**Kick-off: sidewalk delivery robot**

A grocery delivery operator needs a four-wheeled robot that takes orders from a shop to the customer's door along pavements. Its small depot maintains the fleet with hand tools, and one person does most jobs. We will build 40 a year.

**Work**
- Carry 30 kg of shopping in at least 75 litres.
- Travel at 5 km/h or more, for 4 hours on a charge.
- Fully laden, climb a 30 mm step from rest. Climb a 1 in 8 ramp, and stand on it without power.
- Turn within a 1.3 m radius, measured at the middle of the rear axle.
- Survive a 1,000 N kerb knock, sideways or rearward, at the tread of any wheel.

**Size**
- At any steering angle, with the cargo bay shut: 700 mm wide, 1,000 mm long and 1,200 mm high at most.
- Empty mass 125 kg at most.
- At least 55 mm of ground clearance everywhere, at full suspension travel too.

**People**
- The customer stands on its left and opens it with a code. Opening it may take up no more than 200 mm of pavement beside the body.
- It stays locked if power fails, and depot staff can still open it.
- Anyone beside it can stop it, and no single electrical fault may defeat that stop.

**Surroundings**
- Outdoors in all weather. The cargo space and electrical housings meet IP54.

**Given interfaces**
- The navigation team's laser scanner is 103 mm across and 72 mm high, with a 1/4-20 thread in its foot and two 4 mm dowel holes 88.9 mm apart. Its window needs a clear horizon all round, at least 900 mm above the ground.
- The depot's chargers give 29 V and 15 A.

We have a general fabrication and machine shop with an assembly hall. Regular suppliers cover castings, mouldings, pressings, forgings, extrusions, printed parts, composites, springs, coatings, cable sets and circuit boards.

---

**1. Loads at the limits**

The limits allow 125 + 30 = 155 kg, or 1,520 N. I take half on each axle and 380 N on each wheel.
- Ramp of 1 in 8: 1,520 × 0.124 = 189 N.
- A 3 g bump at one wheel: 3 × 380 = 1,140 N.
- 30 mm step with a 270 mm tyre: the edge lies 85 mm ahead of the axle and 105 mm below it. The front axle needs 760 × 85/105 = 615 N of push.

**2. Two driven wheels behind, two steered in front**

Skid steering needs no linkage. But with a 580 mm wheelbase, a 464 mm track and a grip of 0.8, a turn on the spot slides every tyre, 371 mm from the middle. Each side must then pull 2 × 0.8 × 380 × 290/371 = 475 N, five times its share of the ramp load. Steered front wheels win.

The rear has a bought twin transaxle: a 350 W motor, a 25:1 gearbox and a brake for each wheel. One motor with a differential would lose its pull when one wheel is light.
- Rated pull: 2 × 23 / 0.135 = 341 N, for the ramp.
- Peak pull: 2 × 47 / 0.135 = 696 N, for the step.
- Speed: 3,000 / 25 = 120 rpm, or 6.1 km/h.
- Holding: 2 N m × 25 / 0.135 = 370 N at each wheel, so one brake holds the ramp.

At peak the hub key carries 47 / 0.010 = 4,700 N on 2.5 × 26 mm, or 72 MPa. C45 steel hubs yield at about 300 MPa, so they take that.

**3. Wishbones in front, a swing frame behind**

The front wheels move 20 mm each way on double wishbones. The rear axle swings on a welded frame and cannot roll, so the front wheels follow uneven slabs. Independent rear arms would need a separate drive unit on each side.

Each 47 N/mm spring is compressed 11 mm at ride height: 517 N. Through the levers this gives about 10 N/mm at each wheel, front and rear. The cargo's centre lies behind the middle, so 30 kg lowers the body about 5 mm in front and 9 mm behind.

The lower wishbone is milled from 6061-T6. Its weakest section is the two 11 × 20 mm cheeks beside the damper, drilled for the pin. A 1,140 N bump acts 58 mm away: 66 N m on 1,370 mm³, or 48 MPa, against a yield of about 240 MPa. The step to the 12 mm thick boss sees 39 MPa, but in a sharp corner: it needs a radius, which isn't drawn yet, and then a fatigue sum. A 1,000 N side knock puts 2.1 kN into the lower arm and 1.1 kN into the upper. So the lower arm has a spherical bearing held against a shoulder, while the upper has a rod end that also sets camber.

**4. Steering that survives the kerb**

The wheel's middle lies 67 mm outside its kingpin. If the full 696 N push meets one wheel, the kingpin sees 47 N m. Through the tie rod that is 33 N m at the motor straight ahead and 45 N m for the inner wheel at full lock. The 100 W servo motor with a 160:1 head gives 43 N m rated and 70 N m peak. A 1,000 N side knock at the front of the tread acts 135 mm from the kingpin: 135 N m there, and 129 N m at the motor at full lock. That exceeds the motor's peak torque, so the wheel may be pushed aside, but the head is rated for blows of 240 N m.

Pitman arm and tie rods turn the inner wheel 37° and the outer 24°. Steel blocks stop the arm at 47°.

**5. Battery low, wiring on one deck**

At a mean 200 W, four hours take 800 Wh. A 25.6 V, 40 Ah pack holds 1,024 Wh and suits the charger. It weighs 12 kg, lies between the axles and slides out to the right, away from the customer.

The lower frame is 25 × 25 × 2 mm steel tube, which carries the running gear. The upper frame is 20 × 20 × 2 mm aluminium tube at 0.37 kg/m; the same tube in steel weighs 1.09 kg/m. Six M8 screws clamp the 3 mm deck between them.

**6. A door that lifts over the roof**

A side-hinged leaf 540 mm long would sweep 540 mm of pavement. This door turns about a line under the roof. Its lower edge swings on a 387 mm radius and reaches 167 mm past the body. A gas spring helps to lift it and holds it open.

A self-locking bolt enters the rib at each end by 9.5 mm, so loss of power changes nothing. A key behind the rear shell draws both bolts by cable. The bolts' tapered tips pull the door on to its seal.

**7. Scanner mast and sensor brow**

The scanner stands on a hollow mast, with its window starting at 995 mm. The cup round its foot ends at 990 mm. Cameras and ultrasonic sensors sit in a black brow below. Mast and brow share one 6 mm aluminium plate, so they are built on a bench.

**8. Stop and wiring**

Each channel of the stop button feeds its own contactor, and the two stand in series in the drive supply. One welded contact leaves the other able to open. If only contactor A opens, the precharge resistor across it still passes up to 1.2 A, or about 7 W at the drivers, which the brakes outweigh. The brakes are held off through one channel of the button and a switch of the control board, so either can drop them.

Battery and drive motor currents use ring lugs on M6 terminals; most smaller leads use plugs. Leads pass the deck in grommets, and the motor leads have a slack loop at the swing pivot.

**Making 40 a year**
- *Frames:* sawn tube and laser-cut plate, welded and powder coated.
- *Arms, knuckles, saddles, scanner cup:* milled or turned aluminium, anodised.
- *Stub axles:* turned 42CrMo4.
- *Deck, bumper, roof tray, covers:* 3 mm 5052 sheet, laser cut and bent where needed.
- *Side skins, front shell, door:* 3 mm ASA sheet, bent hot along straight lines.
- *Rear shell:* ASA formed over one tool, with 3° of draft.
- *Cargo liner:* rotomoulded HDPE, 4 mm, with rounded corners. Its floor is shimmed because moulded height varies.
- *Brow, mast, handle, small housings:* printed PA12, which needs no tool.
- *Bought:* transaxle, steering motor, dampers, wheels, battery, locks, gas spring, sensors, power units.

**Assembly**
1. Weld and coat the lower frame; fit bushes, rivet nuts and the battery dock.
2. Hang the front corners, then the rear axle with its dampers.
3. Fit the loaded deck and the bumper; screw on the heavy leads.
4. Bolt on the upper frame, lay the harness, close the control board's box.
5. Fit left skin, liner, roof tray, floor hatch, door, locks and right skin.
6. Fit the brow and mast, plug in their leads through the open front, then close front and rear shells.
7. From below, fit steering motor, pitman arm and tie rods.
8. Slide in the battery; fit its hatch, the skid plate and the wheels.

For service, the rear shell comes off by four screws, and the floor hatch opens the way to the deck. The steering motor comes out below, after the skid plate, battery and pitman arm. Hand tools do for these jobs. For the last one the robot must be raised, so a stand that one person can work has to be chosen and tried.

**Check against the brief**

| Target | Verdict |
|---|---|
| 30 kg, 75 litres | Volume met: 424 × 473 × 432 mm, about 87 litres. Floor load to be tested |
| 5 km/h | Met: 6.1 km/h |
| 4 hours | To be tested; 1,024 Wh against 800 Wh |
| 30 mm step | Not met on these figures: the drive suffices, but the rear tyres need a grip of 0.81 at the edge, against the 0.8 taken in section 2 and less in rain. Before release they need a tread that hooks over the edge, which the model doesn't have. Still to be worked out are the width, depth and spacing of its cross grooves, and then a test on a laden robot in the wet |
| Ramp of 1 in 8 | Met: 341 N rated and 370 N from one brake, against 189 N |
| 1.3 m turn | Met: 1.13 m by the outer wheel's angle, 0.93 m by the inner's |
| 1,000 N knock | To be tested; the steering head is rated for the blow |
| 700 × 1,000 × 1,200 mm | Met: 635 × 870 × 1,048 mm at the worst steering angle |
| 125 kg | To be weighed; estimate 110 kg |
| 55 mm clearance | Not shown yet: about 62 mm under the swing pivots at full travel, 64 mm under the gear case, but on unloaded tyres. Their squash is to be measured; beyond 7 mm, the pivots must sit higher, and beyond 9 mm the gear case needs stiffer or larger tyres |
| 200 mm beside the body | Met: 167 mm |
| Opened by code from the left | The keypad is on top of the door, 83 mm in from its left side; the software that checks the code has still to be written and tested |
| Locked without power, staff access | Met by self-locking bolts and key release |
| Stop | Button in reach from both sides, 974 mm up and 255 mm in. Two channels and two contactors; fault test to be done |
| All weather, IP54 | IP54 to be tested. The electrics' temperature in full sun and the battery's in frost are still to be worked out |
| Scanner | Met: window from 995 mm, clear horizon; the cup has the 1/4-20 screw and two 4 mm dowels 88.9 mm apart |
| Charger | Met: the 25.6 V pack's eight cells take up to 29.2 V, and the socket takes 29 V and 15 A |

Trade-offs I accept, except the first, which stays open:
- The roof hides the ground behind the robot from the scanner for about 8 m, and for about 17 m in a strip behind the stop button. A rear camera and two ultrasonic sensors cover part of it. Before release, sensors must cover its whole path behind, because a child may stand there. This need is not met. The control board must hold reversing to 0.3 m/s, a limit that the model lacks so far: with 0.3 s to react and only 0.5 m/s² of braking, the robot stops within 0.09 + 0.09 = 0.18 m. Still to be worked out are the number, places and beams of sensors that see anything in that path, from the ground up and from the shell to beyond the stopping distance, and then a trial with a child-sized dummy. The model doesn't have this full cover.
- Upward suspension travel is shorter than the 30 mm step, so the body rises with the wheels.
- The two steering angles do not share one turning centre at full lock, so the front tyres scrub.
- The outer body lets rain in at its gaps and drains it; only the bay and the housings are sealed.
- An unlocked door rests on its seal, slightly open, until the bolts draw it in.

design.py (build123d, millimetres) builds the pieces and their assembly, and ends with product, the parts list, where each made piece names the folder of its shop programs. Its other words: bodies: what moves as one, the first standing still; joins: how the copies of a body hold; joints: a tree, each at 0 in the pose drawn; stops: copies that meet at the end of a range; loops: pins that close a linkage; rolls: how it runs on the floor; springs: their two ends; cables: drawn only; order: each copy with the way it comes from, and how far; show: about six seconds of the product at work; along: threaded on before the wire is fixed; bends: pressed aside as the other moves; carries: the load of its use; yearly: how many are made in a year; spec: the ratings, loads, sizes and flows of such a product; drives: what moves each axis; tools: tool points with their payload. Part 1 of 5:

FILE: design.py
"""Four-wheeled sidewalk delivery robot: the nose points to -y, +x is its left, y = 0 is its front panel."""

from functools import cache
from math import cos, degrees, hypot, pi, radians, sin, tan

from build123d import *


UP, DOWN, LEFT, RIGHT, FORE, AFT = (0, 0, 1), (0, 0, -1), (1, 0, 0), (-1, 0, 0), (0, -1, 0), (0, 1, 0)
SIDES = (1, -1)
ON_BASE = (Align.CENTER, Align.CENTER, Align.MIN)
HANGING = (Align.CENTER, Align.CENTER, Align.MAX)

# Metric threads: pitch and clearance hole
PITCH = {3: 0.5, 4: 0.7, 5: 0.8, 6: 1, 8: 1.25, 10: 1.5, 12: 1.75}
CLEAR = {3: 3.4, 4: 4.5, 5: 5.5, 6: 6.6, 8: 9, 10: 11, 12: 12.5}

# Body
HALF_W, BODY_L, SKIN = 255, 800, 3
BODY_Z, BAND_Z, BROW_Z, ROOF_Z = 315, 353, 796, 935
CORNER_R, ROOF_R = 20, 25
SEAM = 1
FRONT_SHELL_DEPTH = 26
NOTCH_TOP, NOTCH_FOOT, NOTCH_Z = 99, 81, 779
CREASE_Z, CREASE_R, SKIRT_X, SKIRT_Z, SKIRT_R = 322, 60, 235, 125, 9
ARCH_TOP, ARCH_FOOT, ARCH_Z = (163, 616), (305, 477), 142
SKIRT_FLANGE_X, SKIRT_SCREW_Y = 188, (335, 445)
SILL_NOTCH = (30, 6)
TONGUE_Y, TONGUE_Z, TONGUE_PLAY = (250, 530), (275, 334), 0.5
VENT_W, VENT_PITCH, FAN_VENT_L = 4, 8, (56, 52, 44, 26)
INLET_AT, INLET_L, INLETS = (125, 413), 100, 8  # in the right skin, beside the computer
REAR_DRAFT = 3
FRONT_WINDOW, FRONT_WINDOW_Z, FRONT_CAMERA_Z = (55, 47), 726, 721

# Bumper, nose and lamps
SHEET, BEND_R = 3, 3
NOSE_TOP, NOSE_HALF, NOSE_KNEE_Z, NOSE_Z = 140, 64, 243, 158
SKID_Z, SKID_LIP_Z, SKID_R = 100, 135, 12
SKID_L, SKID_SCREW_Y = 265, (90, 230)
LAMPS, LAMP_PITCH, LAMP_D, LAMP_Z = 12, 30, 16, 336
WINDOW_D, WINDOW_H = LAMP_D - 0.6, SHEET + 1
LAMP_X = [(k - (LAMPS - 1) / 2) * LAMP_PITCH for k in range(LAMPS)]
BUMPER_FLANGE, BUMPER_SCREWS = (215, 42), [(-120, 35), (120, 35)]
LENS, LENS_PAD, LENS_PAD_D = (360, 22, 8), 4, 9
LIGHT_BOARD, LIGHT_SCREW_X, LIGHT_PLUG_Y = (352, 16), (-150, -60, 60, 150), -2
LIGHT_CASE, LIGHT_CASE_WALL, LIGHT_HOOD = (LENS[0], 21, 18), 2, (80, 30)  # the hood leaves 22 behind the board for its plug, which stands 8 high, and for the pigtail
LAMP_SOCKET_AT, LAMP_SOCKET_L, LAMP_SOCKET_H = (24, 19), 12, 4  # M8 socket to IEC 61076-2-104
NOSE_SENSOR, NOSE_SCREW_X, NOSE_SENSOR_Z = (122, 40, 21), 30, 146.5

# Brow and sensors
BROW_L, BROW_TOP, BROW_WALL, BROW_CORNER, BROW_EDGE = 200, 936, 3, 18, 9
RECESS_HALF, RECESS_L, LEDGE_Z = 84, 130, 810
BEZEL_WINDOW = [(124, 900), (138, 914), (220, 914), (232, 898), (232, 803), (146, 803), (124, 822)]
POCKET = [(134, 894), (146, 907), (213, 907), (226, 890), (226, 880), (196, 838), (196, 809), (153, 809), (134, 826)]
BEZEL_LIP, BEZEL_DEPTH, POCKET_DEPTH = 1.5, 5, 28
POCKET_CAMERA, POCKET_SONAR = (182, 886), (166, 838)
POD_X, POD_Y, POD_CAMERA_Z, POD_SONAR_Z, POD_FOOT, POD_FACE = 271, 72, 882, 828, (88, 50), (52, 34)
LIDAR_Y, LIDAR_Z, LIDAR_D, LIDAR_BASE_H, LIDAR_WINDOW_H, LIDAR_CAP_H = 62, 976, 103, 19, 37, 16
LIDAR_DOWELS, LIDAR_THREAD_L = 88.9, 7.1  # foot of a 16-channel lidar puck, with a 1/4-20 thread in the middle
LIDAR_GLAND, LIDAR_NOTCH, LIDAR_LEAD_AT = (12, 18), 16, (-18, 156)  # its lead leaves the side of its base, aft, and enters the right half of the brow
PLINTH_HALF, PLINTH_Y, PLINTH_H = 76, (13, 122), 49
PEDESTAL_D, PEDESTAL_H, NECK_D, NECK_H = 110, 85, 84, 36
CUP_D, CUP_TOP_D, CUP_Z, CUP_H = 128, 116, 940, 50
CUP_FLOOR, CUP_SKIRT_D, CUP_PILOT_H, CUP_DRAIN_D, CUP_PCD = 10, 114, 3, 5, 60
DEPTH_CAMERA, DEPTH_CAMERA_Z = (90, 25, 25), 818
PEDESTAL_WALL, PEDESTAL_LID, PEDESTAL_WELL_D, DRIVER_HOLE, CAMERA_PLAY = 4, 12, 46, 16, 0.2
PEDESTAL_SCREW_X, PEDESTAL_SCREW_Y, PEDESTAL_BOSS, PEG_D, PEG_H = 62, (47, 83), (20, 52, 14), 6, 5
BRIDGE_T, BRIDGE_HALF, BRIDGE_Y = 6, 250, (13, 174)
BROW_SCREWS, BROW_BOLT_X = [(92, 60), (83, 129), (245, 150)], 120
IMU_Y, IMU_SCREW_X, ANTENNA_AT = 90, 14, (150, 140)
BRIDGE_LEAD_HOLES = [(0, LIDAR_Y), (165, 70), (-165, 70), LIDAR_LEAD_AT]  # a long key reaches the lidar's screw through the first
STEM_FLAT = 5.2  # from the axis of a camera's M12 stem; it keeps the camera upright
STOP_POD, STOP_Y, STOP_Z = (80, 44), 773, 957
STOP_BORE, STOP_HOLE, STOP_BODY_L, STOP_SCREW_X, STOP_SCREW_Y = 38, 24, 34, 29, 769  # the bore takes a 27 mm socket spanner
PANEL_HOLE = 22.3  # IEC 60947-5-1 panel hole

# Cargo door, lifting about the roof
DOOR_Y, DOOR_Z, DOOR_GAP = (204, 744), 592, 5
DOOR_MID = sum(DOOR_Y) / 2
HANDLE, HANDLE_Z = (140, 38), 717
SURROUND_L, SURROUND_X, SURROUND_Z, SURROUND_T = 140, 116, 898, 2
KEYPAD, KEYPAD_X = (76, 104), 172
ROOF_EDGE_X, DOOR_EDGE_X, HINGE, DOOR_SWING = 67, 71, (35, 910), 100
RIB_T, RIB_DEPTH, NECK_R, NECK_W, NECK_SWEEP = 10, 18, 44, 14, 82
HINGE_BUSH_D, HINGE_BUSH_FLANGE, HINGE_PIN_L, RIB_GAP = 12, 2.5, 25, 3.5
LINING_Y, LINING_X, LINING_Z, LINING_DEPTH, LINING_R = (280, 668), 104, 662, 20, 10
LOCK_AT, LOCK_BOLT, LOCK_THROW, LOCK_TAPER, LOCK_L, LOCK_SCREW_Z = (205, 613), 10, 12, (7, 6), 46, 22  # a bolt in each rib
LOCK_HALF, LOCK_MOTOR, RIB_FOOT_Z, DOOR_SILL_Z = 14, (20, 40), 595, 607
LOCK_WINDOW, LOCK_WINDOW_DROP = (LOCK_BOLT + 4, LOCK_BOLT + 8), 1  # deeper below the bolt, as it rises while the door rests on its seal
STRUT_TOP, STRUT_FOOT, STRUT_D, STRUT_TUBE = (100, 870), (210, 680), 15, 190  # the door's weight shuts it from 20 degrees

# The tray under the roof
ROOF_TRAY_X, ROOF_TRAY_FOOT, ROOF_LIP_Y, ROOF_LIP_Z, ROOF_NOTCH = (-226, 65), 900, (248, 726), 912, (20, 17.5)
ROOF_SCREW_X, ROOF_TAPE, ROOF_TAPE_X = (8, -90, -188), (20, 500), (48, -36, -120, -204)

# Cargo liner of 90 litres
LINER_HALF, LINER_Y, LINER_WALL, LINER_R = 216, (247, 728), 4, 12
LINER_SHIM = (6.4, 18, 5)
LINER_STEP_Z, SEAL_T, SEAL_W, SEAL_WALL = (618, 634), 11, 13, 2
OPENING_Y, OPENING_X, OPENING_Z = (272, 686), 96, 654
GUTTER_X, GUTTER_DEPTH = (40, 80), 14  # lies under the gap in the roof, and stiffens the rim behind the seal
HANGER_X, HANGER_PITCH, HANGER_D, HANGER_WASHER, HANGER_SEAL_T = 24, 170, 7.1, (5.3, 20, 1.5), 6  # the seal is squeezed to 5, and presses the rim on its washer
HATCH, HATCH_OPENING, HATCH_Y, HATCH_GASKET = (390, 404), (360, 344), sum(OPENING_Y) / 2, (8, 4.5)
LINER_SCREW_X, LINER_SCREW_Y, LINER_HOLE, LINER_WASHER_T = 150, [HATCH_Y - s * (HATCH[1] / 2 - 10) for s in SIDES], 11, 3

# Wheels
TYRE_D, TYRE_W, RIM_D, RIM_W = 270, 96, 136, 66
TRACK, FRONT_Y, WHEELBASE = 464, 100, 580
AXLE_Z, REAR_Y, WHEEL_X = TYRE_D / 2, FRONT_Y + WHEELBASE, TRACK / 2
WHEEL_PCD, WHEEL_PILOT, WHEEL_DISC, FLANGE_D, FLANGE_T = 80, 50, 6, 100, 14  # scooter wheel, four M8 on 80
AXLE_D, BEARING_D, BEARING_W, BEARING_SPAN, STUB_COLLAR, STUB_ROOT, AXLE_END = 20, 42, 12, 40, 4, 21, 42
AXLE_WASHER_D, AXLE_WASHER_T = 26, 5
BEARING_GRIP = 0.016  # N7 seat for a turning outer ring
REAR_HUB_BACK, KEY_W, KEY_L, KEY_DEPTH = 32, 6, 32, 2.8  # DIN 6885 key

# Front suspension
KINGPIN_X, LOWER_PIVOT, UPPER_PIVOT = 165, (55, 119), (85, 228)
DAMPER_FOOT_X, DAMPER_L, DAMPER_HEAD_Z = 107, 150, 266
BULKHEAD_GAP, PLATE, LOBE_R = 94, 8, 15
ARM_T, ARM_LEG, ARM_NOSE = 20, 20, 18
ARM_CHEEK, ARM_PIN_L, ARM_WINDOW, ARM_WINDOW_R = 11, 50, (14, 12), 4.5  # the lower arm beside its damper; the window reaches so far in and out from the pin
WHEEL_TRAVEL, PIVOT_PLAY = 20, 0.3  # each way
SHIM = (12.1, 18, 1)  # DIN 988; each pivot is shimmed to its play with 0 to 2 mm, as the welded frame comes out
TOWER_X, TOWER_H, BUMP_STOP = 104, 50, (8, 22, 13)
RACE_D, RACE_W, BALL_D, BALL_NECK, BALL_L = 22, 7, 18, 13, 26  # spherical plain bearing GE12 with spacers for M10
BALL_BOSS_R, BALL_BOSS_T, BALL_BOSS_L, BALL_SHOULDER_D, BALL_WASHER = 16, 12, 26, 19, (10.5, 25, 4)
PIVOT_D, PIVOT_L, BUSH_D, BUSH_FLANGE, EYE_PIN_D, EYE_HOLE, EYE_W, EYE_GAP = 12, 12, 14, 1, 8, 8.1, 24, 25
EYE_PIN_L, LUG_T, PIN_WASHER = 40, 6, (8.4, 16, 3)  # the nut seats on the pin's shoulder, and does not bend the lugs
SPRING_D, SPRING_WIRE, SPRING_L, SPRING_TURNS, SPRING_SEAT = 36, 5.5, 84, 8, 36  # 95 long when free
BALL_W, ROD_END_L = {8: 16, 10: 20}, {8: 42, 10: 48}  # housings and shanks to ISO 12240-4; the balls are wider, to tilt 20 degrees
KNUCKLE_W, KNUCKLE_T, STUB_SCREW_X, STUB_GROOVE = 36, 26, 32, (17, 4)

# Steering
STEER_ARM_L, STEER_ARM_T, STEER_FOOT, STEER_SCREW_Y, TIE_Z, TIE_SLEEVE_L = 70, 16, 16, 11, 173, 100
PITMAN_Y, PITMAN_L, PITMAN_BALL_X, PITMAN_HALF, PITMAN_ENDS = 220, 50, 14, 25, (-61, 33)
PITMAN_TURN = 47  # turns the inner wheel by 37 degrees and the outer by 24
MOUNT_Z, MOUNT_HALF, MOUNT_TAIL, STOP_BLOCK, STOP_REACH = 205, 66, 50, (16, 12, 16), 45
MOUNT_EAR, MOUNT_PAD_T, MOUNT_SCREW_Z = (20, 45), 12, (226, 247)  # the pads hold the mount clear of the pivot screws on its way down
GEARBOX_D, GEARBOX_L, MOTOR_D, GEARMOTOR_L, MOTOR_PILOT, MOTOR_PCD = 100, 95, 60, 185, 75, 88
OUTPUT_D, OUTPUT_PCD, OUTPUT_PILOT = 63, 50, 20

# Rear swing frame and transaxle
SWING_Y, SWING_Z, SWING_ARM_X, SWING_END_Y = 515, 97.5, 140, 722
AXLE_TUBE_D, AXLE_TUBE_X, SADDLE_L, SADDLE_BOLT_Y, SADDLE_GAP, SADDLE_CAP_H = 40, 186, 76, 28, 1, 38
REAR_DAMPER_FOOT, DRIVE_MOTOR_AT = (587, 124), (45, 83)

# Lower frame of steel tube and upper frame of aluminium tube
TUBE, POST, TUBE_WALL, TUBE_R = 25, 20, 2, 2.5
RAIL_X, FRAME_Y, DECK_Z = 230, (15, 767), 350
BAY_X, BAY_Y, BAY_Z = 200, (285, 485), 129
BODY_BOLT_Y = (75, 400, 700)
POST_Y, BROW_CROSS_Y = (25, 191, 757), (25, 105)
POST_DRAIN_D = 6  # the tall posts are open under the roof's gaps, and drain through the base rails
TOP_Z, SILL_Z, SHELF_Z, BROW_RAIL_Z = 910, 575, 459, 780
CLIP_LEG, CLIP_T, CLIP_W, PAD_T = 30, 6, 40, 3  # a skin grows by up to 0.8 at each end, which shears its foam pads by a quarter
STUD_GROMMET, SILL_STUD_Y = (10, 6), 130
FRONT_CLIP_Z, POST_CLIP_Z, SHELL_CLIP_X = (420, 720), (420, 535, 860), 195
STANDOFF_X, STANDOFF_L = 190, 30
RIVET_NUT_D, RIVET_FLANGE = {6: 9, 8: 11}, 1
SUNK = {5: (10, CLEAR[5]), 8: (14, CLEAR[8])}  # a screw's head passes through one wall of a tube and clamps the other

# The battery slides in from the right, on to its dock
BATTERY, BATTERY_EAR_Z, TRAY_T, TRAY_H = (370, 164, 155), 250, 2, 60
DOCK, DOCK_NOSE, DOCK_SCREW_Y = (28, 90, 70), (14, 60, 30), 30

# Units on the deck: middle; length, width and height; sockets in a row, and rows
DECK_UNITS = {
    "Computer": ((-78, 114), (240, 130, 70), (10, 2)),
    "Lidar interface": ((160, 72), (70, 50, 28), (3, 1)),
    "Router": ((140, 235), (110, 80, 28), (2, 1)),
    "Steering driver": ((-120, 236), (100, 64, 30), (4, 1)),
    "Breaker": ((147, 325), (70, 44, 42), (0, 0)),
    "Charge diode": ((115, 445), (70, 44, 28), (3, 1)),
    "Fuse box": ((128, 550), (140, 80, 42), (4, 2)),
    "Precharge resistor": ((-68, 560), (40, 28, 16), (2, 1)),
    "Steering fuse": ((-185, 645), (40, 30, 24), (2, 1)),
    "Drive controller": ((0, 680), (160, 100, 42), (5, 1)),
    "Sensor converter": ((150, 655), (74, 64, 32), (2, 1)),
    "Computer converter": ((-150, 705), (74, 64, 32), (2, 1)),
}
SOCKET_D, SOCKET_H, SOCKET_PITCH = 14, 6, 24  # sealed round plugs, M12 and the like: 16 A and 2.5 mm2 at most
CONTACTOR_AT, CONTACTOR, COIL_SOCKET = [(-140, 580), (-140, 520)], (42, 42, 42), (0, -11)
# Heavier currents go through ring lugs on M6 screw terminals, each a copper post in an insulating collar
TERMINALS = {
    "Breaker": [(-24, 0), (24, 0)],
    "Fuse box": [(x, y) for x in (-58, 58) for y in (-20, 20)],
    "Contactor": [(-12, 10), (12, 10)],
    "Drive controller": [(-66, 0), (66, 0), *[((k - 2.5) * SOCKET_PITCH, -36) for k in range(6)]],
}
TERMINAL_COLLAR, TERMINAL_DEPTH, TERMINAL_SCREW_L, TERMINAL_CAP_H = (16, 4), 14, 12, 10
RING_LUG, POWER_BARREL, PHASE_BARREL, BARREL_START = (6.4, 12, 1.5), (9, 24), (6, 20), 10  # DIN 46234; a barrel's diameter with its sleeve, and its reach
UNIT_EAR, UNIT_FOOT, CLINCH_HOLE, STANDOFF_HOLE = 7, 3, {4: 5.4, 5: 6.4}, 4.2
BOARD_AT, BOARD, BOARD_T, BOARD_HOLE_INSET, BOARD_LIFT, BOARD_PROPS = (-28, 365), (180, 100), 1.6, 4.5, 10, [(-7, 28), (-7, -44)]
BOARD_PLUGS = {"supply": (-71, 37), "stop_a": (-51, 37), "coil_a": (-35, 37), "brakes": (-19, 37), "stop_b": (-3, 37), "coil_b": (13, 37), "tail": (47, 37), "fans": (63, 37), "lamps": (79, 37),
               "bus": (19, -37), "front_lock": (46, -37), "rear_lock": (72, -37), "usb": (-80, -16)}
BOX_ROOM, BOX_WALL, BOX_GAP, BOX_GASKET_T = (BOARD[0] + 6, BOARD[1] + 6, 48), 4, 2, 3
GLAND, GLAND_LIP, GLAND_BORE = (10, 12), 2, 4
RELEASE_AT, RELEASE, RELEASE_Z = (190, 725), (20, 24, 28), 366
GROMMET_AT, NOSE_LEAD_HOLE = [(76, 70), (171, 385), (0, 560)], 12
DECK_GROMMET, BRIDGE_GROMMET, LIDAR_GROMMET = (30, 26), (20, 16), (20, 6)  # hole and bore

# Fittings of the rear shell, as x and z
FAN_AT, FAN, FAN_HOLES = [(-50, 402), (-125, 402)], (60, 25), 50
SWITCH_AT, SOCKET_AT, REAR_SONAR_AT = (130, 410), (60, 410), [(195, 390), (-195, 390)]
REAR_CAMERA_AT, TAIL_LIGHT_AT, TAIL_LIGHT, SPEAKER_AT = (0, 860), (0, 700), (220, 26), (0, 610)
SONAR_HOLE = 19.3

# Worked out from the sizes above
INSIDE_X = HALF_W - SKIN
FRAME_Z = DECK_Z - SHEET - TUBE / 2
FRAME_HALF = RAIL_X - TUBE / 2
REAR_CROSS_Y = FRAME_Y[1] - TUBE / 2
KEEL_Z = BAY_Z - TUBE
BULKHEAD_Y = (FRONT_Y - BULKHEAD_GAP / 2 - PLATE, FRONT_Y + BULKHEAD_GAP / 2)
BULKHEAD_BACK = BULKHEAD_Y[1] + PLATE
PIVOT_GAP = BUSH_FLANGE + SHIM[2] + PIVOT_PLAY
ARM_HALF = BULKHEAD_GAP / 2 - PIVOT_GAP
LOWER_ARM_L, UPPER_ARM_L = KINGPIN_X - LOWER_PIVOT[0], KINGPIN_X - UPPER_PIVOT[0]
ARM_WINDOW_X = DAMPER_FOOT_X - LOWER_PIVOT[0] + (ARM_WINDOW[1] - ARM_WINDOW[0]) / 2
DAMPER_HEAD_X = DAMPER_FOOT_X - (DAMPER_L**2 - (DAMPER_HEAD_Z - LOWER_PIVOT[1]) ** 2) ** 0.5
REAR_DAMPER_HEAD_Y = REAR_DAMPER_FOOT[0] - (DAMPER_L**2 - (DAMPER_HEAD_Z - REAR_DAMPER_FOOT[1]) ** 2) ** 0.5
KNUCKLE_Z = (LOWER_PIVOT[1] + BALL_L / 2 - AXLE_Z, UPPER_PIVOT[1] - BALL_W[10] / 2 - AXLE_Z)
KNUCKLE_FACE = WHEEL_X - KINGPIN_X - BEARING_SPAN / 2 - STUB_COLLAR
STEER_Z = TIE_Z + BALL_W[8] / 2
TIE_L = hypot(KINGPIN_X - PITMAN_BALL_X, FRONT_Y + STEER_ARM_L - PITMAN_Y + PITMAN_L)
GEARMOTOR_Z = MOUNT_Z + PLATE
MOUNT_FACE, MOUNT_SCREW_X = BULKHEAD_BACK + MOUNT_PAD_T, MOUNT_HALF - MOUNT_EAR[0] / 2
OUTPUT_L = GEARMOTOR_Z - STEER_Z - STEER_ARM_T
STUB_GROOVE_Z = KINGPIN_X + STUB_SCREW_X - WHEEL_X
SWING_HALF = BAY_X - TUBE / 2 - PIVOT_GAP
POST_HALF = RAIL_X - POST / 2
SKIN_END = POST_Y[2] - POST / 2
CLIP_HOLE = INSIDE_X - PAD_T - RAIL_X
STUD_L = INSIDE_X - RAIL_X - POST / 2
RIB_Y = (POST_Y[1] + POST / 2 + RIB_GAP, SKIN_END - RIB_GAP - RIB_T)
STRUT_Y = RIB_Y[0] + RIB_T + 8
STRUT_L = hypot(STRUT_TOP[0] - STRUT_FOOT[0], STRUT_TOP[1] - STRUT_FOOT[1])
ROOF_TRAY_TOP = ROOF_Z - SKIN - PAD_T
LINER_Z = SHELF_Z + POST / 2 + RIVET_FLANGE + LINER_SHIM[2]
LINER_FLOOR_Z = LINER_Z + LINER_WALL
HATCH_Z = LINER_FLOOR_Z + LINER_WASHER_T
BRIDGE_Z = BROW_Z - BRIDGE_T
BAY_MID = sum(BAY_Y) / 2
TRAY_Z = BAY_Z + TUBE + TRAY_T
BATTERY_X = -BAY_X - TUBE / 2 - RIVET_FLANGE
DOCK_X = BATTERY_X + BATTERY[0] + 0.5
LIGHT_BOARD_Y = SHEET + LENS[2] + LENS_PAD
BOARD_HOLES = [(sx * (BOARD[0] / 2 - BOARD_HOLE_INSET), sy * (BOARD[1] / 2 - BOARD_HOLE_INSET)) for sx in SIDES for sy in SIDES] + BOARD_PROPS


def swung(point, pivot, angle):
    """A point of a plane, turned about a pivot."""
    u, v, a = point[0] - pivot[0], point[1] - pivot[1], radians(angle)
    return pivot[0] + u * cos(a) - v * sin(a), pivot[1] + u * sin(a) + v * cos(a)


def apart(a, b):
    return hypot(a[0] - b[0], a[1] - b[1])


ARM_SWING = degrees(WHEEL_TRAVEL / LOWER_ARM_L)
DAMPER_IN, DAMPER_OUT = (abs(apart(swung((DAMPER_FOOT_X, LOWER_PIVOT[1]), LOWER_PIVOT, way * ARM_SWING), (DAMPER_HEAD_X, DAMPER_HEAD_Z)) - DAMPER_L) for way in SIDES)
STRUT_STROKE = apart(swung(STRUT_TOP, HINGE, DOOR_SWING), STRUT_FOOT) - STRUT_L


# ---------------------------------------------------------------- drawing helpers


def at(point, up=UP, across=None):
    """The place whose z points along up, and whose x points along across."""
    return Location(Plane(origin=point, z_dir=up, x_dir=across or (AFT if abs(Vector(up).normalized().X) > 0.9 else LEFT)))


def across_y(y):
    """The plane of x and z at y."""
    return Plane.XZ.offset(-y)


def outline(points, plane=Plane.XY):
    """A polygon; a third number rounds that corner."""
    with BuildSketch(plane) as sketch:
        with BuildLine():
            Polyline(*[p[:2] for p in points], close=True)
        make_face()
        for p in points:
            if len(p) > 2:
                fillet(sketch.vertices().sort_by_distance((*p[:2], 0))[0], p[2])
    return sketch.sketch


def both_sides(half):
    return half + [(-p[0], *p[1:]) for p in reversed(half) if p[0]]


def shifted(points, by, closed=True):
    """The same line, further to its left."""
    result = []
    for k, p in enumerate(points):
        legs = [(points[k - 1], p)] * (closed or k > 0) + [(p, points[(k + 1) % len(points)])] * (closed or k < len(points) - 1)
        ways = [Vector(b[0] - a[0], b[1] - a[1]).normalized() for a, b in legs]
        middle = ways[0] + ways[-1]
        step = Vector(-middle.Y, middle.X) * (by / (1 + ways[0].dot(ways[-1])))
        turn = 1 if ways[0].cross(ways[-1]).Z > 0 else -1
        result.append((p[0] + step.X, p[1] + step.Y, *(r - turn * by for r in p[2:])))
    return result


def strip(points, thickness, plane):
    """The section of a bent sheet that lies left of a line."""
    return outline(points + shifted(points, thickness, closed=False)[::-1], plane)


def holes(places, d, depth):
    with Locations(*places):
        Cylinder(d / 2, depth, align=HANGING, mode=Mode.SUBTRACT)


def tapped(places, size, depth):
    """Blind threads, with three pitches of core hole under them."""
    holes(places, size, depth)
    holes(places, round(size - PITCH[size], 1), depth + 3 * PITCH[size])


def turned(profile):
    """Revolves a profile of radius and z."""
    revolve(outline(profile, Plane.XZ), Axis.Z)


def block(x, y, z, mode=Mode.ADD):
    """A box between two values on each axis."""
    with Locations((sum(x) / 2, sum(y) / 2, sum(z) / 2)):
        Box(abs(x[1] - x[0]), abs(y[1] - y[0]), abs(z[1] - z[0]), mode=mode)


def rod(place, d, length):
    with Locations(place):
        Cylinder(d / 2, length, align=ON_BASE)


def hexagon(flats, z, height, mode=Mode.ADD):
    extrude(outline([(flats / 3**0.5 * cos(k * pi / 3), flats / 3**0.5 * sin(k * pi / 3)) for k in range(6)], Plane.XY.offset(z)), height, dir=UP, mode=mode)


def rounded(width, height, radius, centre=(0, 0)):
    """The corners of a rounded rectangle."""
    return [(centre[0] + sx * width / 2, centre[1] + sy * height / 2, radius) for sx, sy in ((1, -1), (1, 1), (-1, 1), (-1, -1))]


def ring_of(diameter, count=4, start=45):
    return [(diameter / 2 * cos(radians(start + k * 360 / count)), diameter / 2 * sin(radians(start + k * 360 / count))) for k in range(count)]


def stem_hole(place):
    """The D-shaped hole for a camera's stem."""
    with BuildSketch(Plane(place)) as sketch:
        Circle(CLEAR[12] / 2)
        with Locations((0, STEM_FLAT + 0.1)):
            Rectangle(CLEAR[12], CLEAR[12], align=(Align.CENTER, Align.MIN), mode=Mode.SUBTRACT)
        fillet(sketch.vertices().group_by(Axis.Y)[-1], VENT_W / 2 + 0.2)
    return sketch.sketch


def mirrored(part):
    with BuildPart() as other:
        add(mirror(part, Plane.YZ, mode=Mode.PRIVATE))
    return other.part


# ---------------------------------------------------------------- frames


def tube(size, length, top=(), side=()):
    """Square tube along x about its middle. top and side list holes along z and along y: x, then the diameters in the near and in the far wall."""
    with BuildPart() as part:
        with BuildSketch(Plane.YZ):
            RectangleRounded(size, size, TUBE_R)
            RectangleRounded(size - 2 * TUBE_WALL, size - 2 * TUBE_WALL, TUBE_R - TUBE_WALL, mode=Mode.SUBTRACT)
        extrude(amount=length / 2, both=True)
        for listed, way in ((top, UP), (side, AFT)):
            for x, *diameters in listed:
                for s, d in zip(SIDES, diameters):
                    holes([at((x, 0, 0), tuple(Vector(way) * -s))], d, size)
    return part.part


FRAME_L, FRAME_MID = FRAME_Y[1] - FRAME_Y[0], sum(FRAME_Y) / 2
DAMPER_TUBE_Y = (BAY_Y[1] + TUBE / 2, REAR_CROSS_Y - TUBE / 2)
DROP_Z = (BAY_Z + TUBE, FRAME_Z - TUBE / 2)
KEEL_Y = (BULKHEAD_Y[0], BAY_Y[0])
SWING_ARM_Y = (SWING_Y + TUBE / 2, SWING_END_Y)
FRONT_POST_Z, TALL_POST_Z = (DECK_Z + POST, BROW_RAIL_Z - POST / 2), (DECK_Z + POST, TOP_Z + POST / 2)
BROW_RAIL_Y, LONG_RAIL_Y = (FRAME_Y[0], POST_Y[1] - POST / 2), (POST_Y[1] + POST / 2, SKIN_END)


def span(ends):
    return ends[1] - ends[0]


def mid(ends):
    return sum(ends) / 2


def make_side_rail():
    return tube(TUBE, FRAME_L, top=[(y - FRAME_MID, RIVET_NUT_D[8]) for y in BODY_BOLT_Y])


def make_cross_tube():
    return tube(TUBE, 2 * FRAME_HALF)


def make_damper_tube():
    return tube(TUBE, span(DAMPER_TUBE_Y))


def make_drop_post():
    return tube(TUBE, span(DROP_Z))


def make_battery_post():
    return tube(TUBE, span(DROP_Z), top=[(BATTERY_EAR_Z - mid(DROP_Z), RIVET_NUT_D[6])])


def make_bay_rail():
    return tube(TUBE, span(BAY_Y) - TUBE, top=[(y - BAY_MID, RIVET_NUT_D[6]) for y in SKIRT_SCREW_Y])


def make_bay_cross():
    return tube(TUBE, 2 * BAY_X + TUBE)


def make_keel():
    return tube(TUBE, span(KEEL_Y), top=[(y - mid(KEEL_Y), RIVET_NUT_D[6]) for y in SKID_SCREW_Y])


def make_swing_arm():
    with BuildPart() as part:
        Box(span(SWING_ARM_Y), TUBE, TUBE)
        holes([at((REAR_Y + s * SADDLE_BOLT_Y - mid(SWING_ARM_Y), 0, TUBE / 2)) for s in SIDES], CLEAR[8], TUBE)
    return part.part


def make_base_rail():
    return tube(POST, FRAME_L, top=[(y - FRAME_MID, *SUNK[8]) for y in BODY_BOLT_Y] + [(y - FRAME_MID, POST_DRAIN_D) for y in POST_Y[1:]])


def make_front_post():
    return tube(POST, span(FRONT_POST_Z), side=[(z - mid(FRONT_POST_Z), *SUNK[5]) for z in FRONT_CLIP_Z])


def make_tall_post():
    return tube(POST, span(TALL_POST_Z), side=[(z - mid(TALL_POST_Z), *SUNK[5]) for z in POST_CLIP_Z])


LOCK_NUT_HOLES = [(LOCK_AT[1] + s * LOCK_SCREW_Z - mid(TALL_POST_Z), RIVET_NUT_D[6]) for s in SIDES]


def make_lock_post():
    return tube(POST, span(TALL_POST_Z), side=[(POST_CLIP_Z[1] - mid(TALL_POST_Z), *reversed(SUNK[5]))], top=LOCK_NUT_HOLES)


def make_rear_lock_post():
    return tube(POST, span(TALL_POST_Z), side=[(z - mid(TALL_POST_Z), *SUNK[5]) for z in POST_CLIP_Z[:2]], top=LOCK_NUT_HOLES)


def make_brow_rail():
    return tube(POST, span(BROW_RAIL_Y))


def make_brow_cross():
    return tube(POST, 2 * POST_HALF, top=[(s * BROW_BOLT_X, *SUNK[5]) for s in SIDES], side=[(s * SHELL_CLIP_X, STUD_GROMMET[0]) for s in SIDES])


def make_top_cross():
    return tube(POST, 2 * POST_HALF, side=[(HINGE[0], HINGE_BUSH_D, HINGE_BUSH_D), *[(x, *SUNK[5]) for x in ROOF_SCREW_X]])


def make_cross_rail():
    return tube(POST, 2 * POST_HALF, side=[(s * STANDOFF_X, *SUNK[5]) for s in SIDES])


def make_sill_rail():
    return tube(POST, span(LONG_RAIL_Y), side=[(s * SILL_STUD_Y, STUD_GROMMET[0]) for s in SIDES])


def make_liner_rail():
    """Drilled through, so that a screw over a thin shim runs out below."""
    return tube(POST, span(LONG_RAIL_Y), top=[(y - mid(LONG_RAIL_Y), RIVET_NUT_D[6], RIVET_NUT_D[6]) for y in LINER_SCREW_Y])


def bulkhead():
    """The Y-shaped plate that carries the wishbones, from y = 0 back."""
    (low_x, low_z), (high_x, high_z), top = LOWER_PIVOT, UPPER_PIVOT, DECK_Z - SHEET
    half = [(0, BAY_Z), (TUBE / 2 + 0.3, BAY_Z), (TUBE / 2 + 0.3, KEEL_Z), (low_x + LOBE_R, KEEL_Z, LOBE_R - 1), (low_x + LOBE_R, low_z + LOBE_R, 10), (44, 156, 10), (44, 197, 10),
            (high_x + LOBE_R - 2, high_z - LOBE_R, LOBE_R - 2), (high_x + LOBE_R - 2, 256, 10), (162, 285, 20), (205, top - TUBE - 5, 5), (FRAME_HALF, top - TUBE), (FRAME_HALF, top)]
    with BuildPart() as part:
        extrude(outline(both_sides(half)[1:], Plane.XZ), PLATE, dir=AFT)
        holes([at((s * x, 0, z), FORE) for s in SIDES for x, z in (LOWER_PIVOT, UPPER_PIVOT)], BUSH_D, PLATE)
        holes([at((s * DAMPER_HEAD_X, 0, DAMPER_HEAD_Z), FORE) for s in SIDES], 20, PLATE)  # way in for the damper pin
    return part.part


def make_front_bulkhead():
    with BuildPart() as part:
        add(bulkhead())
        extrude(outline(rounded(90, 84, 15, (0, 272)), Plane.XZ), PLATE, dir=AFT, mode=Mode.SUBTRACT)
        holes([at((s * NOSE_SCREW_X, 0, NOSE_SENSOR_Z), FORE) for s in SIDES], 5, PLATE)
        holes([at((0, 0, NOSE_SENSOR_Z), FORE)], NOSE_LEAD_HOLE, PLATE)
    return part.part


def make_rear_bulkhead():
    with BuildPart() as part:
        add(bulkhead())
        extrude(outline(rounded(90, 84, 15, (0, 282)), Plane.XZ), PLATE, dir=AFT, mode=Mode.SUBTRACT)
        holes([at((s * MOUNT_SCREW_X, 0, z), FORE) for s in SIDES for z in MOUNT_SCREW_Z], CLEAR[8], PLATE)  # they place the mount's pads, and take the tips of its screws
    return part.part


def make_tower_plate():
    """Lies under the cross tube beside a front damper, and takes its load to both bulkheads."""
    top, notch = DECK_Z - SHEET, TUBE / 2 + 0.3
    half = [(notch, top - TUBE), (notch, top), (BULKHEAD_GAP / 2, top), (BULKHEAD_GAP / 2, top - TOWER_H)]
    with BuildPart() as part:
        extrude(outline(both_sides(half), Plane.YZ), PLATE, dir=LEFT)
    return part.part


def lug(reach):
    """A damper lug about its hole, with its root at y = reach."""
    with BuildPart() as part:
        extrude(outline([(12, -12, 11), (17, reach), (-17, reach), (-12, -12, 11)]), LUG_T, dir=UP)
        holes([at((0, 0, LUG_T))], EYE_HOLE, LUG_T)
    return part.part


def make_upper_lug():
    return lug(FRAME_Z + 4 - DAMPER_HEAD_Z)


def make_lower_lug():
    return lug(REAR_DAMPER_FOOT[1] - SWING_Z + 4)


def make_swing_lug():
    """About the pivot, x pointing aft and y up."""
    root = BAY_Y[1] + TUBE / 2 - SWING_Y
    with BuildPart() as part:
        extrude(outline([(root, -LOBE_R, LOBE_R - 1), (LOBE_R, -LOBE_R, LOBE_R - 1), (LOBE_R, 30, 30), (root + 10, 100, 4), (root, 100)]), PLATE, dir=UP)
        holes([at((0, 0, PLATE))], BUSH_D, PLATE)
    return part.part


def make_swing_bar():
    with BuildPart() as part:
        Box(2 * SWING_HALF, TUBE, TUBE)
        tapped([at((s * SWING_HALF, 0, 0), (s, 0, 0)) for s in SIDES], 10, 20)
    return part.part


def saddle(height):
    """Half of a clamp for the axle tube, which lies along z."""
    with BuildPart() as part:
        block((-SADDLE_L / 2, SADDLE_L / 2), (SADDLE_GAP / 2, height), (-TUBE / 2, TUBE / 2))
        holes([at((0, 0, TUBE / 2))], AXLE_TUBE_D, TUBE)
        holes([at((s * SADDLE_BOLT_Y, height, 0), AFT) for s in SIDES], CLEAR[8], height)
    return part.part


def make_saddle():
    return saddle(AXLE_Z - SWING_Z - TUBE / 2)


def make_saddle_cap():
    return saddle(SADDLE_CAP_H)


def unit_holes(middle, size):
    """The screws of a flanged unit: four on a wide one, two on a narrow one."""
    rows = [s * (size[1] / 2 - 10) for s in SIDES] if size[0] > 120 else [0]
    return [(middle[0] + s * (size[0] / 2 + UNIT_EAR), middle[1] + y) for s in SIDES for y in rows]


DECK_SCREWS = [p for middle, size, *_ in [*DECK_UNITS.values(), *[(c, CONTACTOR) for c in CONTACTOR_AT], (RELEASE_AT, RELEASE)] for p in unit_holes(middle, size)]
BOX = [side + 2 * BOX_WALL for side in BOX_ROOM[:2]]
COVER_SCREWS = unit_holes(BOARD_AT, BOX)
CLINCH_NUTS = DECK_SCREWS + BUMPER_SCREWS + COVER_SCREWS
BOARD_POSTS = [(BOARD_AT[0] + x, BOARD_AT[1] + y) for x, y in BOARD_HOLES]
BODY_BOLTS = [(s * RAIL_X, y) for s in SIDES for y in BODY_BOLT_Y]


def make_deck():
    with BuildPart() as part:
        with BuildSketch():
            add(outline([(INSIDE_X - 3, 10, 14), (INSIDE_X - 3, BODY_L - 7, 20), (3 - INSIDE_X, BODY_L - 7, 20), (3 - INSIDE_X, 10, 14)]))
            for places, d in ((BODY_BOLTS, CLEAR[8]), (CLINCH_NUTS, CLINCH_HOLE[4]), (BOARD_POSTS, STANDOFF_HOLE), (GROMMET_AT, DECK_GROMMET[0]), ([(0, PITMAN_Y)], MOTOR_D + 6),
                              ([(s * SHELL_CLIP_X, POST_Y[0]) for s in SIDES], CLEAR[5])):
                with Locations(*places):
                    Circle(d / 2, mode=Mode.SUBTRACT)
        extrude(amount=SHEET)
    return part.part


GLAND_Z = BOX_ROOM[2] - BOX_GAP - GLAND[1] / 2
GLANDS = [at((x, s * BOX[1] / 2, GLAND_Z), (0, s, 0), (-s, 0, 0)) for x, y in BOARD_PLUGS.values() for s in [1 if y > 0 else -1]]


def make_board_box():
    """The wall round the control board. Plugged leads drop into its slots from above; its four posts set the squeeze of both gaskets."""
    (length, width, height), screws = BOX_ROOM, unit_holes((0, 0), BOX)
    with BuildPart() as part:
        extrude(outline(rounded(*BOX, BOX_WALL + 2), Plane.XY.offset(BOX_GAP)), height - 2 * BOX_GAP, dir=UP)
        for x, y in screws:
            rod(at((x, y, 0)), 2 * UNIT_EAR - 2, height)
            block((x, x * length / 2 / abs(x)), (y - 2, y + 2), (BOX_GAP, height - BOX_GAP))
        extrude(outline(rounded(length, width, 2)), height, dir=UP, mode=Mode.SUBTRACT)
        holes([at((*p, height)) for p in screws], CLEAR[4], height)
        with Locations(*GLANDS):
            Box(*GLAND, BOX_WALL, align=HANGING, mode=Mode.SUBTRACT)
    return part.part


def make_board_cover():
    with BuildPart() as part:
        extrude(outline(rounded(BOX[0] + 4 * UNIT_EAR, BOX[1] + 10, 8)), SHEET, dir=UP)
        holes([at((*p, SHEET)) for p in unit_holes((0, 0), BOX)], CLEAR[4], SHEET)
    return part.part


DOCK_SCREWS = [(DOCK_X + DOCK[0] / 2, s * DOCK_SCREW_Y) for s in SIDES]


def make_battery_tray():
    """A channel between the drop posts, open at both ends; z = 0 is the face that the battery slides on."""
    half = (span(BAY_Y) - TUBE) / 2
    with BuildPart() as part:
        extrude(strip([(-half, TRAY_H), (-half, -TRAY_T, 2 * TRAY_T), (half, -TRAY_T, 2 * TRAY_T), (half, TRAY_H)], TRAY_T, Plane.YZ), BAY_X + TUBE / 2, both=True)
        holes([at((*p, 0)) for p in DOCK_SCREWS], CLEAR[6], TRAY_T)
    return part.part


def make_skid_plate():
    with BuildPart() as part:
        extrude(strip([(0, SKID_LIP_Z), (0, SKID_Z, SKID_R), (SKID_L, SKID_Z)], SHEET, Plane.YZ), NOSE_HALF, both=True)
        holes([at((0, y, SKID_Z), DOWN) for y in SKID_SCREW_Y], CLEAR[6], SHEET)
    return part.part


# ---------------------------------------------------------------- front suspension and steering


def wishbone(crotch, flank):
    """About its pivot axis y, reaching along x."""
    half = [*crotch, (-11, ARM_HALF - ARM_LEG, 3), (-11, ARM_HALF, 3), *flank]
    with BuildPart() as part:
        extrude(outline(half + [(x, -y, *r) for x, y, *r in reversed(half)]), ARM_T / 2, both=True)
        holes([at((0, s * ARM_HALF, 0), (0, s, 0)) for s in SIDES], 10, ARM_LEG)
    return part.part


def make_lower_wishbone():
    """Carries the wheel's load, which presses the ball joint's race up against a shoulder. A full web ties its legs, and the damper stands in a closed window."""
    eye, cheek, step, tip = DAMPER_FOOT_X - LOWER_PIVOT[0], EYE_GAP / 2 + ARM_CHEEK, LOWER_ARM_L - BALL_BOSS_L, LOWER_ARM_L + BALL_BOSS_R
    with BuildPart() as part:
        add(wishbone([(11, ARM_HALF - ARM_LEG, 5.5)], [(13, ARM_HALF, 6), (eye - 11, cheek, 6), (eye + 17, cheek, 6), (step - 3, BALL_BOSS_R, 10), (tip, BALL_BOSS_R, BALL_BOSS_R - 1)]))
        extrude(outline(rounded(sum(ARM_WINDOW), EYE_GAP, ARM_WINDOW_R, (ARM_WINDOW_X, 0))), ARM_T / 2, both=True, mode=Mode.SUBTRACT)
        for s in SIDES:
            block((step, tip), (-cheek, cheek), (s * BALL_BOSS_T / 2, s * ARM_T / 2), Mode.SUBTRACT)
        holes([at((LOWER_ARM_L, 0, RACE_W / 2))], RACE_D, BALL_BOSS_T)
        holes([at((LOWER_ARM_L, 0, BALL_BOSS_T / 2))], BALL_SHOULDER_D, BALL_BOSS_T)
        holes([at((eye, cheek, 0), AFT)], EYE_HOLE, 2 * cheek)
    return part.part


def make_upper_wishbone():
    """Only steadies the knuckle: its rod end is loaded along the shank."""
    shank = UPPER_ARM_L - ROD_END_L[10]
    with BuildPart() as part:
        add(wishbone([(shank, 7, 6), (24, 19, 12), (11, ARM_HALF - ARM_LEG, 8)], [(16, ARM_HALF, 10), (42, 26, 20), (shank + ARM_NOSE, 11, 3)]))
        holes([at((shank + ARM_NOSE, 0, 0), LEFT)], 10, ARM_NOSE + 0.5)
    return part.part


def make_knuckle():
    """About the kingpin at the height of the axle, x pointing to the wheel."""
    (low, high), side, boss = KNUCKLE_Z, KNUCKLE_T / 2, KNUCKLE_W / 2
    with BuildPart() as part:
        extrude(outline([(-side, low, 1), (18, low, 8.5), (18, -boss, 2), (KNUCKLE_FACE, -boss, 2), (KNUCKLE_FACE, boss, 2), (side, boss + 10, 12), (side, high, 2), (-side, high, 2)], Plane.XZ), boss, both=True)
        tapped([at((0, 0, low), DOWN), at((0, 0, high))], 10, 23)
        holes([at((KNUCKLE_FACE, 0, 0), LEFT)], AXLE_D, STUB_ROOT + 1)
        holes([at((STUB_SCREW_X, -boss, 0), FORE)], 5, boss)
        holes([at((-side, s * STEER_SCREW_Y, STEER_Z + STEER_ARM_T / 2 - AXLE_Z), RIGHT) for s in SIDES], 6, KNUCKLE_T)
    return part.part


def make_stub_axle():
    """Along z, with z = 0 in the middle of the wheel. A set screw in its groove keeps it in, however it is turned"""
    seat, root = BEARING_SPAN / 2, BEARING_SPAN / 2 + STUB_COLLAR
    r, tight = AXLE_D / 2 - 0.007, AXLE_D / 2 + 0.025  # g6 under the bearings, a press fit in the knuckle
    floor, (near, far) = STUB_GROOVE[0] / 2, (STUB_GROOVE_Z - s * STUB_GROOVE[1] / 2 for s in SIDES)
    with BuildPart() as part:
        turned([(0, -root - STUB_ROOT), (tight - 1, -root - STUB_ROOT), (tight, 1 - root - STUB_ROOT), (tight, near), (floor, near), (floor, far), (tight, far), (tight, -root), (13.5, -root),
                (13.5, -seat), (r, -seat), (r, seat - 3), (r - 1, seat - 2), (6, seat - 2), (6, AXLE_END - 1.2), (4.8, AXLE_END), (0, AXLE_END)])
    return part.part


FRONT_HUB_Z, HUB_FACE = (-BEARING_SPAN / 2 - 1, BEARING_SPAN / 2 + 6), -WHEEL_DISC / 2


def make_front_hub():
    """For two 6004 bearings"""
    (back, front), step, pilot, seat = FRONT_HUB_Z, BEARING_SPAN / 2 - BEARING_W, WHEEL_PILOT / 2 - 0.05, (BEARING_D - BEARING_GRIP) / 2
    with BuildPart() as part:
        turned([(seat + 0.5, back), (27, back), (27, HUB_FACE - FLANGE_T), (FLANGE_D / 2, HUB_FACE - FLANGE_T), (FLANGE_D / 2, HUB_FACE), (pilot, HUB_FACE), (pilot, front - 1), (pilot - 1, front),
                (seat + 0.5, front), (seat, front - 0.5), (seat, step), (18.5, step), (18.5, -step), (seat, -step), (seat, back + 0.5)])
        holes([at((*p, HUB_FACE)) for p in ring_of(WHEEL_PCD)], 8, FLANGE_T)
    return part.part


def make_rear_hub():
    front, pilot, r = BEARING_SPAN / 2, WHEEL_PILOT / 2 - 0.05, AXLE_D / 2
    with BuildPart() as part:
        turned([(r + 0.5, -REAR_HUB_BACK), (20, -REAR_HUB_BACK), (20, HUB_FACE - FLANGE_T), (FLANGE_D / 2, HUB_FACE - FLANGE_T), (FLANGE_D / 2, HUB_FACE), (pilot, HUB_FACE), (pilot, front - 1),
                (pilot - 1, front), (r + 0.5, front), (r, front - 0.5), (r, 0.5 - REAR_HUB_BACK)])
        block((0, r + KEY_DEPTH), (-KEY_W / 2, KEY_W / 2), (-REAR_HUB_BACK, front), Mode.SUBTRACT)
        holes([at((*p, HUB_FACE)) for p in ring_of(WHEEL_PCD)], 8, FLANGE_T)
    return part.part


def make_bearing_spacer():
    half = BEARING_SPAN / 2 - BEARING_W
    with BuildPart() as part:
        turned([(10.1, -half), (13, -half), (13, half), (10.1, half)])
    return part.part


def make_axle_washer():
    with BuildPart() as part:
        turned([(CLEAR[12] / 2, 0), (AXLE_WASHER_D / 2, 0), (AXLE_WASHER_D / 2, AXLE_WASHER_T - 1), (AXLE_WASHER_D / 2 - 1, AXLE_WASHER_T), (CLEAR[12] / 2, AXLE_WASHER_T)])
    return part.part


def make_steering_arm():
    """About the kingpin; turned over, it serves the other side"""
    face, end = -KNUCKLE_T / 2, STEER_ARM_L + 10
    with BuildPart() as part:
        extrude(outline([(face, -KNUCKLE_W / 2, 2), (face, 26, 15), (10, STEER_ARM_L - 16, 20), (10, end, 9.5), (-10, end, 9.5), (face - STEER_FOOT, 36, 20),
                         (face - STEER_FOOT, -KNUCKLE_W / 2, 2)]), STEER_ARM_T / 2, both=True)
        holes([at((0, STEER_ARM_L, STEER_ARM_T / 2))], 8, STEER_ARM_T)
        holes([at((face, s * STEER_SCREW_Y, 0), LEFT) for s in SIDES], CLEAR[6], STEER_FOOT)
    return part.part


def make_tie_rod():
    with BuildPart() as part:
        hexagon(13, -TIE_SLEEVE_L / 2, TIE_SLEEVE_L)
        tapped([at((0, 0, s * TIE_SLEEVE_L / 2), (0, 0, s)) for s in SIDES], 8, 20)
    return part.part

def make_pitman_arm():
    """About the steering gearmotor's axis, under its output flange. Its flanks meet the stop blocks"""
    nose, tail = PITMAN_ENDS
    with BuildPart() as part:
        extrude(outline(both_sides([(PITMAN_HALF, nose, 10), (PITMAN_HALF, tail, 20)])), STEER_ARM_T, dir=UP)
        for places, d in (([(0, 0)], OUTPUT_PILOT), (ring_of(OUTPUT_PCD), CLEAR[6]), ([(0, OUTPUT_PCD / 2)], 6), ([(s * PITMAN_BALL_X, -PITMAN_L) for s in SIDES], 8)):
            holes([at((*p, STEER_ARM_T)) for p in places], d, STEER_ARM_T)
    return part.part


def make_motor_mount():
    """A shelf about the steering gearmotor's axis. It is screwed to the rear bulkhead by two ears, and comes out below with the gearmotor on it"""
    with BuildPart() as part:
        extrude(outline(both_sides([(MOUNT_HALF, MOUNT_FACE - PITMAN_Y), (MOUNT_HALF, MOUNT_TAIL, 40)])), PLATE, dir=UP)
        for places, d in (([(0, 0)], MOTOR_PILOT + 0.2), (ring_of(MOTOR_PCD), CLEAR[6])):
            holes([at((*p, PLATE)) for p in places], d, PLATE)
    return part.part


def mount_bar(foot, thickness, hole):
    """Flat bar that stands on z = 0, from y = 0 back, with the holes of two mount screws; foot is its height above the floor."""
    with BuildPart() as part:
        block((-MOUNT_EAR[0] / 2, MOUNT_EAR[0] / 2), (0, thickness), (0, GEARMOTOR_Z + MOUNT_EAR[1] - foot))
        holes([at((0, 0, z - foot), FORE) for z in MOUNT_SCREW_Z], hole, thickness)
    return part.part


def make_mount_ear():
    return mount_bar(GEARMOTOR_Z, PLATE, CLEAR[8])


def make_mount_pad():
    return mount_bar(MOUNT_Z, MOUNT_PAD_T, 8)


def make_stop_block():
    """Welded all round under the mount; the pitman arm's flank meets it face to face"""
    with BuildPart() as part:
        Box(*STOP_BLOCK, align=HANGING)
    return part.part


# ---------------------------------------------------------------- skins


def nose_plan(depth):
    """The front of the body from above, back to y = depth."""
    return [(-HALF_W, depth), (-HALF_W, 0, CORNER_R), (HALF_W, 0, CORNER_R), (HALF_W, depth)]


def make_bumper():
    outer_r, (flange_half, flange_l) = BEND_R + SHEET, BUMPER_FLANGE
    with BuildPart() as part:
        extrude(strip(nose_plan(ARCH_TOP[0] - SEAM), SHEET, Plane.XY.offset(BODY_Z)), BAND_Z - BODY_Z, dir=UP)
        block((-flange_half - SHEET, flange_half + SHEET), (0, SHEET), (BAND_Z - outer_r, BAND_Z), Mode.SUBTRACT)
        for s in SIDES:
            holes([at((s * (flange_half + SHEET / 2), 0, BAND_Z - outer_r), FORE)], SHEET, SHEET)  # bend relief
        extrude(strip([(flange_l, BAND_Z), (0, BAND_Z, outer_r), (0, LAMP_Z)], SHEET, Plane.YZ), flange_half, both=True)
        extrude(outline(both_sides([(NOSE_HALF, NOSE_KNEE_Z), (NOSE_TOP, BODY_Z)]), Plane.XZ), SHEET, dir=AFT)
        extrude(strip([(0, NOSE_KNEE_Z), (0, NOSE_Z, outer_r), (BULKHEAD_Y[0] - 1.5, NOSE_Z)], SHEET, Plane.YZ), NOSE_HALF, both=True)  # the foot passes knocks to the bulkhead
        holes([at((x, 0, LAMP_Z), FORE) for x in LAMP_X], LAMP_D, SHEET)
        holes([at((*p, BAND_Z)) for p in BUMPER_SCREWS], CLEAR[4], SHEET)
        holes([at((s * SHELL_CLIP_X, POST_Y[0], BAND_Z)) for s in SIDES], CLEAR[5], SHEET)
    return part.part


def make_light_lens():
    """z = 0 lies behind the bumper; twelve round windows stand through it."""
    with BuildPart() as part:
        block((-LENS[0] / 2, LENS[0] / 2), (-LENS[1] / 2, LENS[1] / 2), (-LENS[2], 0))
        for x in LAMP_X:
            rod(at((x, 0, 0)), WINDOW_D, WINDOW_H)
        for x in LIGHT_SCREW_X:
            rod(at((x, 0, -LENS[2]), DOWN), LENS_PAD_D, LENS_PAD)
        tapped([at((x, 0, -LENS[2] - LENS_PAD), DOWN) for x in LIGHT_SCREW_X], 3, 7.5)
    return part.part


LAMP_SOCKET = at((LAMP_SOCKET_AT[0], -LIGHT_CASE[1] / 2, -LAMP_SOCKET_AT[1]), FORE)


def make_light_case():
    """Seals the lamps' board in against the back of the lens, which is z = 0. Its hood covers the board's plug, and has the lamp's socket in its floor"""
    width, wall = LIGHT_CASE[1], LIGHT_CASE_WALL
    with BuildPart() as part:
        for length, depth in (LIGHT_CASE[::2], LIGHT_HOOD):
            extrude(outline(rounded(length, width, wall)), depth, dir=DOWN)
        for length, depth in (LIGHT_CASE[::2], LIGHT_HOOD):
            extrude(outline(rounded(length - 2 * wall, width - 2 * wall, 1)), depth - wall, dir=DOWN, mode=Mode.SUBTRACT)
        holes([LAMP_SOCKET], 8.3, wall)
    return part.part
